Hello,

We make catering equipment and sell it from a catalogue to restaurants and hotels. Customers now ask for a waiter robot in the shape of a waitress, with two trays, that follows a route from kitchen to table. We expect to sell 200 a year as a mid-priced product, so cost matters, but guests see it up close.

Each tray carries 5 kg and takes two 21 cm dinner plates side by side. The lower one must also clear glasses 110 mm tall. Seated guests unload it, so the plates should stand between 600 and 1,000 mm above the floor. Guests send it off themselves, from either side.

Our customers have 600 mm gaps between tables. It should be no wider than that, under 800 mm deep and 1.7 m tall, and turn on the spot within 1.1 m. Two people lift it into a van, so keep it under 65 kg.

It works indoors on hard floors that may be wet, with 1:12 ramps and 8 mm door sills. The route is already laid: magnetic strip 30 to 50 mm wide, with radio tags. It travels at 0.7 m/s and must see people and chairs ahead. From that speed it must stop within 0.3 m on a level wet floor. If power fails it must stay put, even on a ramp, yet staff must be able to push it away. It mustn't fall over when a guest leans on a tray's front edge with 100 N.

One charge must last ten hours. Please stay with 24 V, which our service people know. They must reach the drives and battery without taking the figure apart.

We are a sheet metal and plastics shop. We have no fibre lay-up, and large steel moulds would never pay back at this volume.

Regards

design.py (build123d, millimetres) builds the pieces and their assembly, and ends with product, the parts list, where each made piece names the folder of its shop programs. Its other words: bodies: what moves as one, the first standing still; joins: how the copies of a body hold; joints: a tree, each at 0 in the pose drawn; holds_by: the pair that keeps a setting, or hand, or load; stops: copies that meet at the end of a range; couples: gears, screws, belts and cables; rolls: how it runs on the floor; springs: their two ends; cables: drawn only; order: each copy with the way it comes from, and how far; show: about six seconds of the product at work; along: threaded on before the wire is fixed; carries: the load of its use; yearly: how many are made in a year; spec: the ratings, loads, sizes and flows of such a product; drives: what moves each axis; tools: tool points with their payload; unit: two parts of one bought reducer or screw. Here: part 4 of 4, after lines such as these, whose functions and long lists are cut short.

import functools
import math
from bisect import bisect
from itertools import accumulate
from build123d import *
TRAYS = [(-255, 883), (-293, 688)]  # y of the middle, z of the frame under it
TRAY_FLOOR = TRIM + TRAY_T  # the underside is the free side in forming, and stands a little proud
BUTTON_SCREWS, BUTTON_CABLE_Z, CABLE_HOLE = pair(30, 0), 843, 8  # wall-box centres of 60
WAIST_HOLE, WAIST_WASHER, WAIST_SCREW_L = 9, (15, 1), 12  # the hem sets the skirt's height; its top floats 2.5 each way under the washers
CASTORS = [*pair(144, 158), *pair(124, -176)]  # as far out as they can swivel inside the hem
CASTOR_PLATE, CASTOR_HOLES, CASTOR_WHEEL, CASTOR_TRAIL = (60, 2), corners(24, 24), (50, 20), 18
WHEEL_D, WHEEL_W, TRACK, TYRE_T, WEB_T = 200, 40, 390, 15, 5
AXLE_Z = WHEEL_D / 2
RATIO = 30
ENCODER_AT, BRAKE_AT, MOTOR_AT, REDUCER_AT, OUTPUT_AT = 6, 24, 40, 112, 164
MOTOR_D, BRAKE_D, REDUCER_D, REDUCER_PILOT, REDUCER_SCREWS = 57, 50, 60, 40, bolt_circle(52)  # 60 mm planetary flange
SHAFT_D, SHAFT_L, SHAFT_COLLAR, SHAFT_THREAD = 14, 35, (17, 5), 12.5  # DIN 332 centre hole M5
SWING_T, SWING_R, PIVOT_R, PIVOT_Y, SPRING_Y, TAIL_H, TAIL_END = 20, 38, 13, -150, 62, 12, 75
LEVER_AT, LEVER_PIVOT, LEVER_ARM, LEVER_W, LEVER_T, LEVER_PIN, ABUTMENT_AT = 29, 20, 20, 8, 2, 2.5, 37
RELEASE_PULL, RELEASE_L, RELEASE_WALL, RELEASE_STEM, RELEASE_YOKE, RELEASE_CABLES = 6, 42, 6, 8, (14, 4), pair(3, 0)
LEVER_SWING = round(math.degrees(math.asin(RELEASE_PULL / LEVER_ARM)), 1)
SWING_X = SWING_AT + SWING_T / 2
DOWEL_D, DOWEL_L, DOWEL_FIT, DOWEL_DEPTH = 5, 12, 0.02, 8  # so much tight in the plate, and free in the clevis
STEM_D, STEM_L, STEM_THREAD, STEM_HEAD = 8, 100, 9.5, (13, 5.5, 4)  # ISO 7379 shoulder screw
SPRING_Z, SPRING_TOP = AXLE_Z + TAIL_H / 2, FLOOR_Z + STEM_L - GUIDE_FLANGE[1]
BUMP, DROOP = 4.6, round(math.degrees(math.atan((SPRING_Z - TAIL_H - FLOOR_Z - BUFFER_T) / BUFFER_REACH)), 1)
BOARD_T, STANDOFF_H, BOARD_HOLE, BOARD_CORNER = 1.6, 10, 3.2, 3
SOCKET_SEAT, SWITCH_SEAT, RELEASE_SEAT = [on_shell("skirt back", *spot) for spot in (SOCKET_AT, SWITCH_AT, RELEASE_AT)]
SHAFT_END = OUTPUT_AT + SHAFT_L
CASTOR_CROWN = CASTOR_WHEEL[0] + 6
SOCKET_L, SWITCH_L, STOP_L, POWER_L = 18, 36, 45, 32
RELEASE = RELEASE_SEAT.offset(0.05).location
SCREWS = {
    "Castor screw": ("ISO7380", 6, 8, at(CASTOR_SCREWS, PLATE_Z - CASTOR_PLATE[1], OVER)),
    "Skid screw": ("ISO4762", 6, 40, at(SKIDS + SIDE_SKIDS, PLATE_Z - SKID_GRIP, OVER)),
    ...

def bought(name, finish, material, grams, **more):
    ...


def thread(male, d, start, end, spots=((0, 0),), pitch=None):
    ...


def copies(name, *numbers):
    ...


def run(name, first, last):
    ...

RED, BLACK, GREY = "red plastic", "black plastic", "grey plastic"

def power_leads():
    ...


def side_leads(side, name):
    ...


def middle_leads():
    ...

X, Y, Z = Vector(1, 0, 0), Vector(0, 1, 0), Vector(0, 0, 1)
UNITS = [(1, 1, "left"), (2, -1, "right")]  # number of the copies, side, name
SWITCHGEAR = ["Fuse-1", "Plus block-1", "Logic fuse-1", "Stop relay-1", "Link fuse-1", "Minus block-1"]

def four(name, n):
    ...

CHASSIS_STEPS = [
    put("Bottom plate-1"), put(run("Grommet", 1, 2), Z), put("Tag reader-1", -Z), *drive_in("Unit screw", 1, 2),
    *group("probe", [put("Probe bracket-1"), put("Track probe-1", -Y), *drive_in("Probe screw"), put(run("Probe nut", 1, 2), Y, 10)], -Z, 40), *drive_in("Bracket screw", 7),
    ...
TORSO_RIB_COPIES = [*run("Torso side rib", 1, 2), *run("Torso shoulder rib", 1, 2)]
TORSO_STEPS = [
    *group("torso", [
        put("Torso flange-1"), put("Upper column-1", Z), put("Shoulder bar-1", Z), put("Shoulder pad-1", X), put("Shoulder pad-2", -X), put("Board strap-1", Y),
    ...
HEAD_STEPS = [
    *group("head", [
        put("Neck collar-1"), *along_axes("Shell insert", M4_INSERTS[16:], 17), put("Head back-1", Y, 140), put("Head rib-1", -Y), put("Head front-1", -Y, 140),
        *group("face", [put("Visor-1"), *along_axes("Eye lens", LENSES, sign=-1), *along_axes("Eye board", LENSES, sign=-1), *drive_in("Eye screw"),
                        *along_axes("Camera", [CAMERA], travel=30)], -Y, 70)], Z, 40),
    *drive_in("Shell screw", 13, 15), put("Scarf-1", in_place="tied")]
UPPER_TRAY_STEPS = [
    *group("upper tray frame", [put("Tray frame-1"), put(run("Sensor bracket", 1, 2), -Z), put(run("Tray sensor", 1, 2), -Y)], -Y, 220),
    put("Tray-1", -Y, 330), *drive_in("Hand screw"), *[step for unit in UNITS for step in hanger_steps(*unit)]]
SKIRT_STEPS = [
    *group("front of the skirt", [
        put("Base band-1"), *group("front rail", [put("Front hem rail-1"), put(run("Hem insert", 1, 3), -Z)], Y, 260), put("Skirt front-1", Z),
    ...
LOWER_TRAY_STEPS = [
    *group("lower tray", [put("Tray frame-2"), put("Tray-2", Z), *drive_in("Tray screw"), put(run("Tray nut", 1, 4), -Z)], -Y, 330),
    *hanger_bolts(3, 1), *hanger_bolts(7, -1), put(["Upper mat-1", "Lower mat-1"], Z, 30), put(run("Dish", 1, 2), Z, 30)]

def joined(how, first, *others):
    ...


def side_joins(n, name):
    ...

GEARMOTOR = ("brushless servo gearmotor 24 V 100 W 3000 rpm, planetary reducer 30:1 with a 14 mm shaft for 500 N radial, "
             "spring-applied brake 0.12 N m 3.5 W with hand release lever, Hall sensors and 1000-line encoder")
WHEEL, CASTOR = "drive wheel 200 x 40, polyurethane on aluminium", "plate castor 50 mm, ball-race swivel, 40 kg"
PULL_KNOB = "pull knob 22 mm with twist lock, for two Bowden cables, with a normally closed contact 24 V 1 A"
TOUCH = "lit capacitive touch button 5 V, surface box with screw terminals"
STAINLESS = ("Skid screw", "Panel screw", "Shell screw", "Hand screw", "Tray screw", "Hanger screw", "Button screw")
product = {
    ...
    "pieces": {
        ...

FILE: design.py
        "Reducer case": bought(GEARMOTOR, "steel", "steel", 620, threads=thread(False, 5, OUTPUT_AT, OUTPUT_AT - 11, REDUCER_SCREWS)),
        "Reducer output": bought(GEARMOTOR, "steel", "steel", 420, threads=thread(False, 5, SHAFT_END, SHAFT_END - SHAFT_THREAD)),
        "Wheel centre": bought(WHEEL, "aluminium", "aluminium", 580),
        "Tyre": bought(WHEEL, "#c8641e plastic", "polyurethane", 400),
        "Castor plate": bought(CASTOR, "zinc steel", "steel", 85),
        "Castor fork": bought(CASTOR, "zinc steel", "steel", 60),
        "Castor wheel": bought(CASTOR, "#c8641e plastic", "polyurethane", 45),
        "End washer": bought("shaft end washer 5.5 x 22 x 3", "zinc steel", "steel", 8),
        "Skid sleeve": bought("spacer sleeve 8 x 6.2 x 35", "stainless steel", "stainless steel", 5.5),
        "Guide pin": bought("shoulder screw ISO 7379, 8 x 100, M6", "blackened steel", "steel", 46, threads=thread(True, 6, 0, -STEM_THREAD)),
        "Clevis dowel": {"bought": f"ISO2338 {DOWEL_D}x{DOWEL_L}"},
        "Pin clip": {"bought": "DIN6799 9"},
        "Key": bought("parallel key DIN 6885 A 5 x 5 x 25", "steel", "steel", 4.7),
        "Pivot bush": bought("flanged sintered bronze bush 12 x 14 x 9.5", "bronze", "bronze", 4),
        "Battery": bought("lithium-ion battery 24 V 40 Ah 7S16P, 24 A, with protection board, balancer, thermistor and a fused charging port behind a blocking diode",
                          "#2456b0 plastic", "PVC", 6600),
        "Servo driver": bought("brushless servo driver 24 V 8 A, 15 A peak, RS-485, with enable input and brake output, on its heat sink", "black paint", "aluminium", 320),
        "DIN rail": bought("mounting rail EN 60715 35 x 7.5", "zinc steel", "steel", 60),
        "Fuse": bought("rail fuse holder with fuse 10 x 38, 25 A", "white plastic", "PA6", 65),
        "Logic fuse": bought("rail fuse holder with fuse 10 x 38, 4 A", "white plastic", "PA6", 65),
        "Link fuse": bought("rail fuse holder with fuse 10 x 38, 1 A", "white plastic", "PA6", 65),
        "Release barrel": bought(PULL_KNOB, "chrome", "zinc", 70, threads=thread(True, 22, 0, -14, pitch=1)),
        "Release knob": bought(PULL_KNOB, BLACK, "PA6", 25),
        "Main switch": bought("rotary main switch 22 mm, 25 A DC", BLACK, "PA6", 60, threads=thread(True, 22, 0, -14, pitch=1)),
        "Plus block": bought("rail distribution terminal block 40 A, 4 ways", RED, "PA6", 40),
        "Stop relay": bought("DC contactor 32 A at 30 V, coil 24 V 2 W for 17 to 30 V", "light grey plastic", "PA6", 200),
        "Minus block": bought("rail distribution terminal block 40 A, 8 ways", "blue plastic", "PA6", 60),
        "Track probe": bought("magnetic guide sensor, 8 points, 12 V, RS-485", BLACK, "ABS", 140),
        "Tag reader": bought("RFID floor tag reader 12 V, RS-485", BLACK, "ABS", 120),
        "Ultrasonic sensor": bought("snap-in ultrasonic range sensor 5 V, 0.2 to 2 m, beam 25 degrees each way", BLACK, "ABS", 12),
        "Tray sensor": bought("snap-in ultrasonic range sensor 5 V, 0.2 to 2 m, beam 15 degrees each way", BLACK, "ABS", 12),
        "Camera": bought("snap-in camera 5 V 0.5 W, USB", BLACK, "ABS", 8),
        "Charging socket": bought("charging socket 16 mm, 3 shrouded female poles, 5 A", "chrome", "zinc", 14, threads=thread(True, 16, 0, -SOCKET_L, pitch=1)),
        "Socket cap": bought("rubber cap for a 16 mm socket", "black rubber", "rubber", 1.5),
        "Touch screen": bought("panel computer with 5 inch touch screen, 5 V 2 W, RS-485 and USB", BLACK, "ABS", 200),
        "Loudspeaker": bought("loudspeaker 50 mm, 8 ohm 2 W", BLACK, "steel", 55),
        "Stop button": bought("emergency stop button 22 mm, twist release, two positive-opening normally closed contacts, 24 V 3 A", RED, "PA6", 45, threads=thread(True, 22, 0, -14, pitch=1)),
        "Power button": bought("lit power button 19 mm, 5 V", "stainless steel", "stainless steel", 25, threads=thread(True, 19, 0, -16, pitch=1)),
        **{name: bought(f"panel nut M{d} x 1", "chrome", "brass", 4, threads=thread(False, d, 0, 4, pitch=1))
           for name, d in (("Socket nut", 16), ("Power nut", 19), ("Switch nut", 22))},
        "Button case": bought(TOUCH, "stainless steel", "stainless steel", 150, threads=thread(False, 4, 0, 9, BUTTON_SCREWS)),
        "Button face": bought(TOUCH, "#0b0b0e plastic", "acrylic", 12),
        "Button light": bought(TOUCH, "#2a50ff plastic", "acrylic", 2),
        "Standoff": bought("hexagon standoff M3 x 10, male and female", "brass", "brass", 2, threads=thread(True, 3, 0, -5) + thread(False, 3, STANDOFF_H, STANDOFF_H - 7)),
        "Grommet": bought("push-in cable grommet for a 22 mm hole", "black rubber", "rubber", 1),
        "Hanger grommet": bought("lipped cable grommet for an 8 mm hole in 2 mm sheet", "black rubber", "rubber", 0.2),
        "Lead grommet": bought("lipped cable grommet for an 18 mm hole", "black rubber", "rubber", 1),
        **{f"{hand} conduit": bought("polyurethane tube 8 x 1, 510 long", BLACK, "polyurethane", 13, flexible=True) for hand in ("Left", "Right")},
        "Cable tie": bought("cable tie 4.8 x 250", BLACK, "PA6", 1.3, flexible=True),
        "Scarf": bought("printed neck scarf 500 x 500", "#26222a fabric", "fabric", 20),
        "Dish": bought("dinner plate 21 cm", "white ceramic", "porcelain", 380, prop=True),
        "Pillar stud": {"bought": "ROD M8x30"},
        "Hem insert": {"bought": "INSERT M5x8"},
        "Shell insert": {"bought": "INSERT M4x8"},
        "Waist screw": bought("button head screw M4 x 12 with a captive washer 15 x 1", "stainless steel", "stainless steel", 3,
                              threads=thread(True, 4, 0, WAIST_WASHER[1] - WAIST_SCREW_L)),
        "Screen nut": {"bought": "ISO10511 M3"},
        "Column nut": {"bought": "ISO7040 M8"},
        "Tray nut": {"bought": "ISO7040 M5"},
        "Hanger nut": {"bought": "ISO10511 M4"},
        "Probe nut": {"bought": "ISO10511 M4"},
        "Speaker nut": {"bought": "ISO10511 M3"},
        **{name: {"bought": f"{standard} M{size}x{length}", **({"finish": "stainless steel"} if name in STAINLESS else {})}
           for name, (standard, size, length, _) in SCREWS.items()},
    },
    "bodies": {
        "base": ["Bottom plate-1"],
        **{f"{name} swing arm": [*[f"{part}-{n}" for part in ("Swing arm", "Motor stator", "Motor brake", "Encoder", "Reducer case")],
                                 *copies("Pivot bush", n, n + 2), *four("Reducer screw", n)] for n, _, name in UNITS},
        **{f"{name} wheel": [*[f"{part}-{n}" for part in ("Wheel hub", "Reducer output", "Key", "End washer", "Hub screw", "Wheel centre", "Tyre")],
                             *four("Wheel screw", n)] for n, _, name in UNITS},
        **{f"{name} rotor": [f"Motor rotor-{n}"] for n, _, name in UNITS},
        **{f"{name} brake lever": [f"Brake lever-{n}"] for n, _, name in UNITS},
        "release knob": ["Release knob-1"],
        **{f"castor {part} {n}": [f"Castor {part}-{n}"] for n in range(1, 5) for part in ("fork", "wheel")},
    },
    # Welds are MIG fillets, and TIG on stainless. Shells are bonded over their ribs and joggle, and to rings, tabs and metal, with methacrylate.
    "joins": [
        *[join for n, _, name in UNITS for join in side_joins(n, name)],
        *joined("weld", "Lower column-1", "Column flange-1", "Column flange-2"), *joined("weld", "Upper column-1", "Torso flange-1", "Shoulder bar-1"),
        *joined("weld", "Shoulder bar-1", "Board strap-1"), *joined("press", "Bottom plate-1", *run("Clevis dowel", 1, 4)),
        *joined("press", "Bottom plate-1", *run("Grommet", 1, 2)), *joined("press", "Middle deck-1", *run("Grommet", 3, 6)),
        *joined("press", "Top plate-1", *run("Grommet", 7, 9)), *joined("snap", "DIN rail-1", *SWITCHGEAR), *joined("tie", "Lower column-1", *run("Cable tie", 1, 2)),
        *joined("glue", "Skirt back-1", *run("Seam tab", 5, 8), *run("Cover boss", 1, 4)),
        *joined("glue", "Base band-1", "Skirt front-1", "Front hem rail-1"), *joined("glue", "Skirt front-1", *run("Seam tab", 1, 4)),
        *joined("glue", "Skirt front-1", "High sensor seat-1"), *joined("snap", "High sensor seat-1", "Ultrasonic sensor-3"), *joined("snap", "Skirt front-1", "Lead grommet-1"),
        *joined("press", "Charging socket-1", "Socket cap-1"), *joined("snap", "Visor-1", "Camera-1"),
        # The knurled inserts are melted in
        *joined("press", "Front hem rail-1", *run("Hem insert", 1, 3)), *joined("press", "Back hem rail-1", *run("Hem insert", 4, 6), *run("Shell insert", 5, 8)),
        *joined("press", "Waist ring-1", *run("Shell insert", 1, 4)), *joined("press", "Neck collar-1", *run("Shell insert", 17, 19)),
        *[[f"Cover boss-{n}", f"Shell insert-{n + 8}", "press"] for n in range(1, 9)],
        *joined("glue", "Torso front-1", "Torso back-1", "Waist ring-1", *TORSO_RIB_COPIES),
        *joined("glue", "Torso back-1", "Waist ring-1", *TORSO_RIB_COPIES, *run("Cover boss", 5, 8)),
        *joined("glue", "Head front-1", "Head back-1", "Neck collar-1", "Head rib-1"), *joined("glue", "Head back-1", "Neck collar-1", "Head rib-1"),
        *joined("glue", "Head front-1", "Visor-1"),  # double-sided tape, which peels off to reach the eye boards
        *joined("rests", "Scarf-1", "Torso front-1", "Torso back-1"),  # it is knotted round the neck
        *joined("rests", "Upper mat-1", "Tray-1"), *joined("rests", "Lower mat-1", "Tray-2")],
    "joints": [
        *[joint for _, side, name in UNITS for joint in (
            {"name": f"{name} suspension", "type": "hinge", "on": "base", "moves": f"{name} swing arm", "at": [side * SWING_X, PIVOT_Y, AXLE_Z], "axis": X,
             "range": [-DROOP, BUMP]},
            {"name": f"{name} wheel", "type": "hinge", "on": f"{name} swing arm", "moves": f"{name} wheel", "at": [side * TRACK / 2, 0, AXLE_Z], "axis": X},
            {"name": f"{name} rotor", "type": "hinge", "on": f"{name} swing arm", "moves": f"{name} rotor", "at": [side * REDUCER_AT, 0, AXLE_Z], "axis": X},
            {"name": f"{name} brake lever", "type": "hinge", "on": f"{name} swing arm", "moves": f"{name} brake lever", "at": [side * LEVER_AT, LEVER_PIVOT, AXLE_Z],
             "axis": Z * -side, "range": [0, LEVER_SWING]})],
        {"name": "brake release", "type": "slide", "on": "base", "moves": "release knob", "at": RELEASE.position, "axis": RELEASE_SEAT.z_dir,
         "range": [0, RELEASE_PULL], "holds_by": ["Release knob-1", "Release barrel-1"]},
        *[joint for n, (x, y) in enumerate(CASTORS, 1) for joint in (
            {"name": f"castor swivel {n}", "type": "hinge", "on": "base", "moves": f"castor fork {n}", "at": [x, y, CASTOR_CROWN], "axis": Z},
            {"name": f"castor wheel {n}", "type": "hinge", "on": f"castor fork {n}", "moves": f"castor wheel {n}", "at": [x, y + CASTOR_TRAIL, CASTOR_WHEEL[0] / 2], "axis": X})]],
    "stops": [*[{"joint": f"{name} suspension", "at": end, "between": [f"Swing arm-{n}", f"Buffer-{buffer}"]}
                for n, _, name in UNITS for end, buffer in ((BUMP, n), (-DROOP, n + 2))],
              *[{"joint": f"{name} brake lever", "at": end, "between": [f"Brake lever-{n}", f"Motor brake-{n}"]} for n, _, name in UNITS for end in (0, LEVER_SWING)],
              *[{"joint": "brake release", "at": end, "between": ["Release knob-1", "Release barrel-1"]} for end in (0, RELEASE_PULL)]],
    "springs": [{"copy": f"Spring-{n}", "from": [f"{name} swing arm", [side * SWING_X, SPRING_Y, SPRING_Z]], "to": ["base", [side * SWING_X, SPRING_Y, SPRING_TOP]]}
                for n, side, name in UNITS],
    "couples": [couple for n, _, name in UNITS for couple in (
        {"follows": f"{name} rotor", "drive": f"{name} wheel", "ratio": RATIO, "between": [f"Motor rotor-{n}", f"Reducer output-{n}"], "unit": True},
        {"follows": f"{name} brake lever", "drive": "brake release", "ratio": LEVER_SWING / RELEASE_PULL, "cable": True})],
    # 0.32 N m x 30 x 0.85 at 3000 rpm, or 1 m/s; the drivers limit it to 0.7 m/s, brake at 1 m/s2 with 84 N at most, and trip if a wheel is held.
    # Without power the spring brakes give 2 x 42 N at the tyres. Braking takes two thirds of its force off their load, so that this needs a friction of 0.38.
    # They stop the loaded robot in 0.19 m, or in 0.23 m on a wet floor of 0.3, and hold it on a 1:12 ramp (54 N) down to 0.22.
    # Floor tags slow it to 0.3 m/s for a ramp, where it then stops in 0.2 m on the wet floor, and to 0.1 m/s for a sill.
    # After every stop it creeps at 0.1 m/s for the first 0.5 m.
    "drives": [{"joint": f"{name} wheel", "by": [f"Motor stator-{n}", f"Motor rotor-{n}"], "rated": 8, "peak": 15, "speed": 600, "brake": True} for n, _, name in UNITS],
    "rolls": {"along": -Y, "wheels": [*[[f"{name} wheel", f"Tyre-{n}"] for n, _, name in UNITS], *[[f"castor wheel {n}", f"Castor wheel-{n}"] for n in range(1, 5)]]},
    "tools": [{"on": f"Tray-{n}", "at": [0, y, z + TRAY_FLOOR], "payload_kg": 5} for n, (y, z) in enumerate(TRAYS, 1)],
    "carries": [{"on": [f"Tray-{n}"], "newtons": 50} for n in (1, 2)],
    # Rails
    #   24 V (21 to 29.4), 24 A at most: battery, 25 A fuse, main switch and plus block, on 2.5 mm2; minus returns over its own block.
    #   The charging socket has its own lead to the battery's protection board, whose blocking diode leaves the socket dead.
    #   24 V drives, 2 x 5.5 A rated, 2 x 10 A peak: plus block, stop relay contacts, both servo drivers, on 2.5 mm2.
    #   Link, 0.1 A: from the relay's output through the 1 A fuse beside it to the main board, on 0.35 mm2. The board fills the drivers this way for a second at most,
    #   through a switch, a self-resetting fuse and 45 ohm, before it closes the relay. It reads their voltage, and won't start if the open relay conducts.
    #   24 V logic, 1 A: from the plus block, ahead of the relay, through the 4 A fuse to the main board, on 0.75 mm2; the board has its own 2 A fuse.
    #   12 V 0.5 A from the main board: track probe and tag reader. 5 V 2 A from the main board: its own logic, the ultrasonic sensors and, up the loom, the torso board.
    # Loads and inputs
    #   Each motor: three phases of 1 mm2 from its driver. Its Hall sensors and encoder: a screened lead to the same driver.
    #   Each brake: 0.15 A from its driver's brake output, on its own lead. Each driver: RS-485 and enable from the main board.
    #   Stop button: two contacts on a four-core lead of its own, to the only Micro-Fit socket in the robot, on the main board. One breaks the relay coil's feed;
    #   the other breaks the return of the coil, of both drivers' enables and of the link. Either alone takes the torque off and drops the brakes; the logic stays on.
    #   The controller reads both, and won't start if they differ. A diode and a suppressor clamp the coil at both ends.
    #   Brake release: the knob beside the main switch lifts both brakes without power, for pushing. Its contact lies in the stop's second channel, on its own lead.
    #   Charger: its plug bridges the socket's third pole to minus, which holds the relay and the enables off on the main board, so that the robot can't drive away.
    #   Track probe, tag reader: RS-485 and 12 V. Five ultrasonic sensors: trigger, echo and 5 V. Each has its own lead to the main board, which also carries the radio.
    #   No lead fits a socket of another kind on the main board: JST XH with four poles for the 5 V sensors and with five for the drivers, JST PH with four for the 12 V sensors.
    #   Torso board: touch screen (RS-485), power button, two touch buttons, two eye boards (switched) and the loudspeaker (amplifier), each on its own lead.
    #   A touch button's lead goes through its arm's conduit ferrules first, to the button's screw terminals; its plug stays in the torso.
    #   Camera: USB to the touch screen's computer.
    # Leads end in plugs or ferrules, and those to the skirt and the screen have slack to lay these aside; neither is drawn
    "cables": [*power_leads(), *[lead for _, side, name in UNITS for lead in side_leads(side, name)], *middle_leads()],
    "order": CHASSIS_STEPS + TORSO_STEPS + HEAD_STEPS + UPPER_TRAY_STEPS + SKIRT_STEPS + LOWER_TRAY_STEPS,
    "show": [{"light": True, "seconds": 0.5}, {"move": {"roll": 700}, "seconds": 2.5}, {"light": True, "seconds": 1.5}, {"move": {"roll": 1100}, "seconds": 1.8}],
    "spec": {"size": [520, 689, 1500], "grams": 50000, "volts": 24, "watts": 50, "run_hours": 10},
}
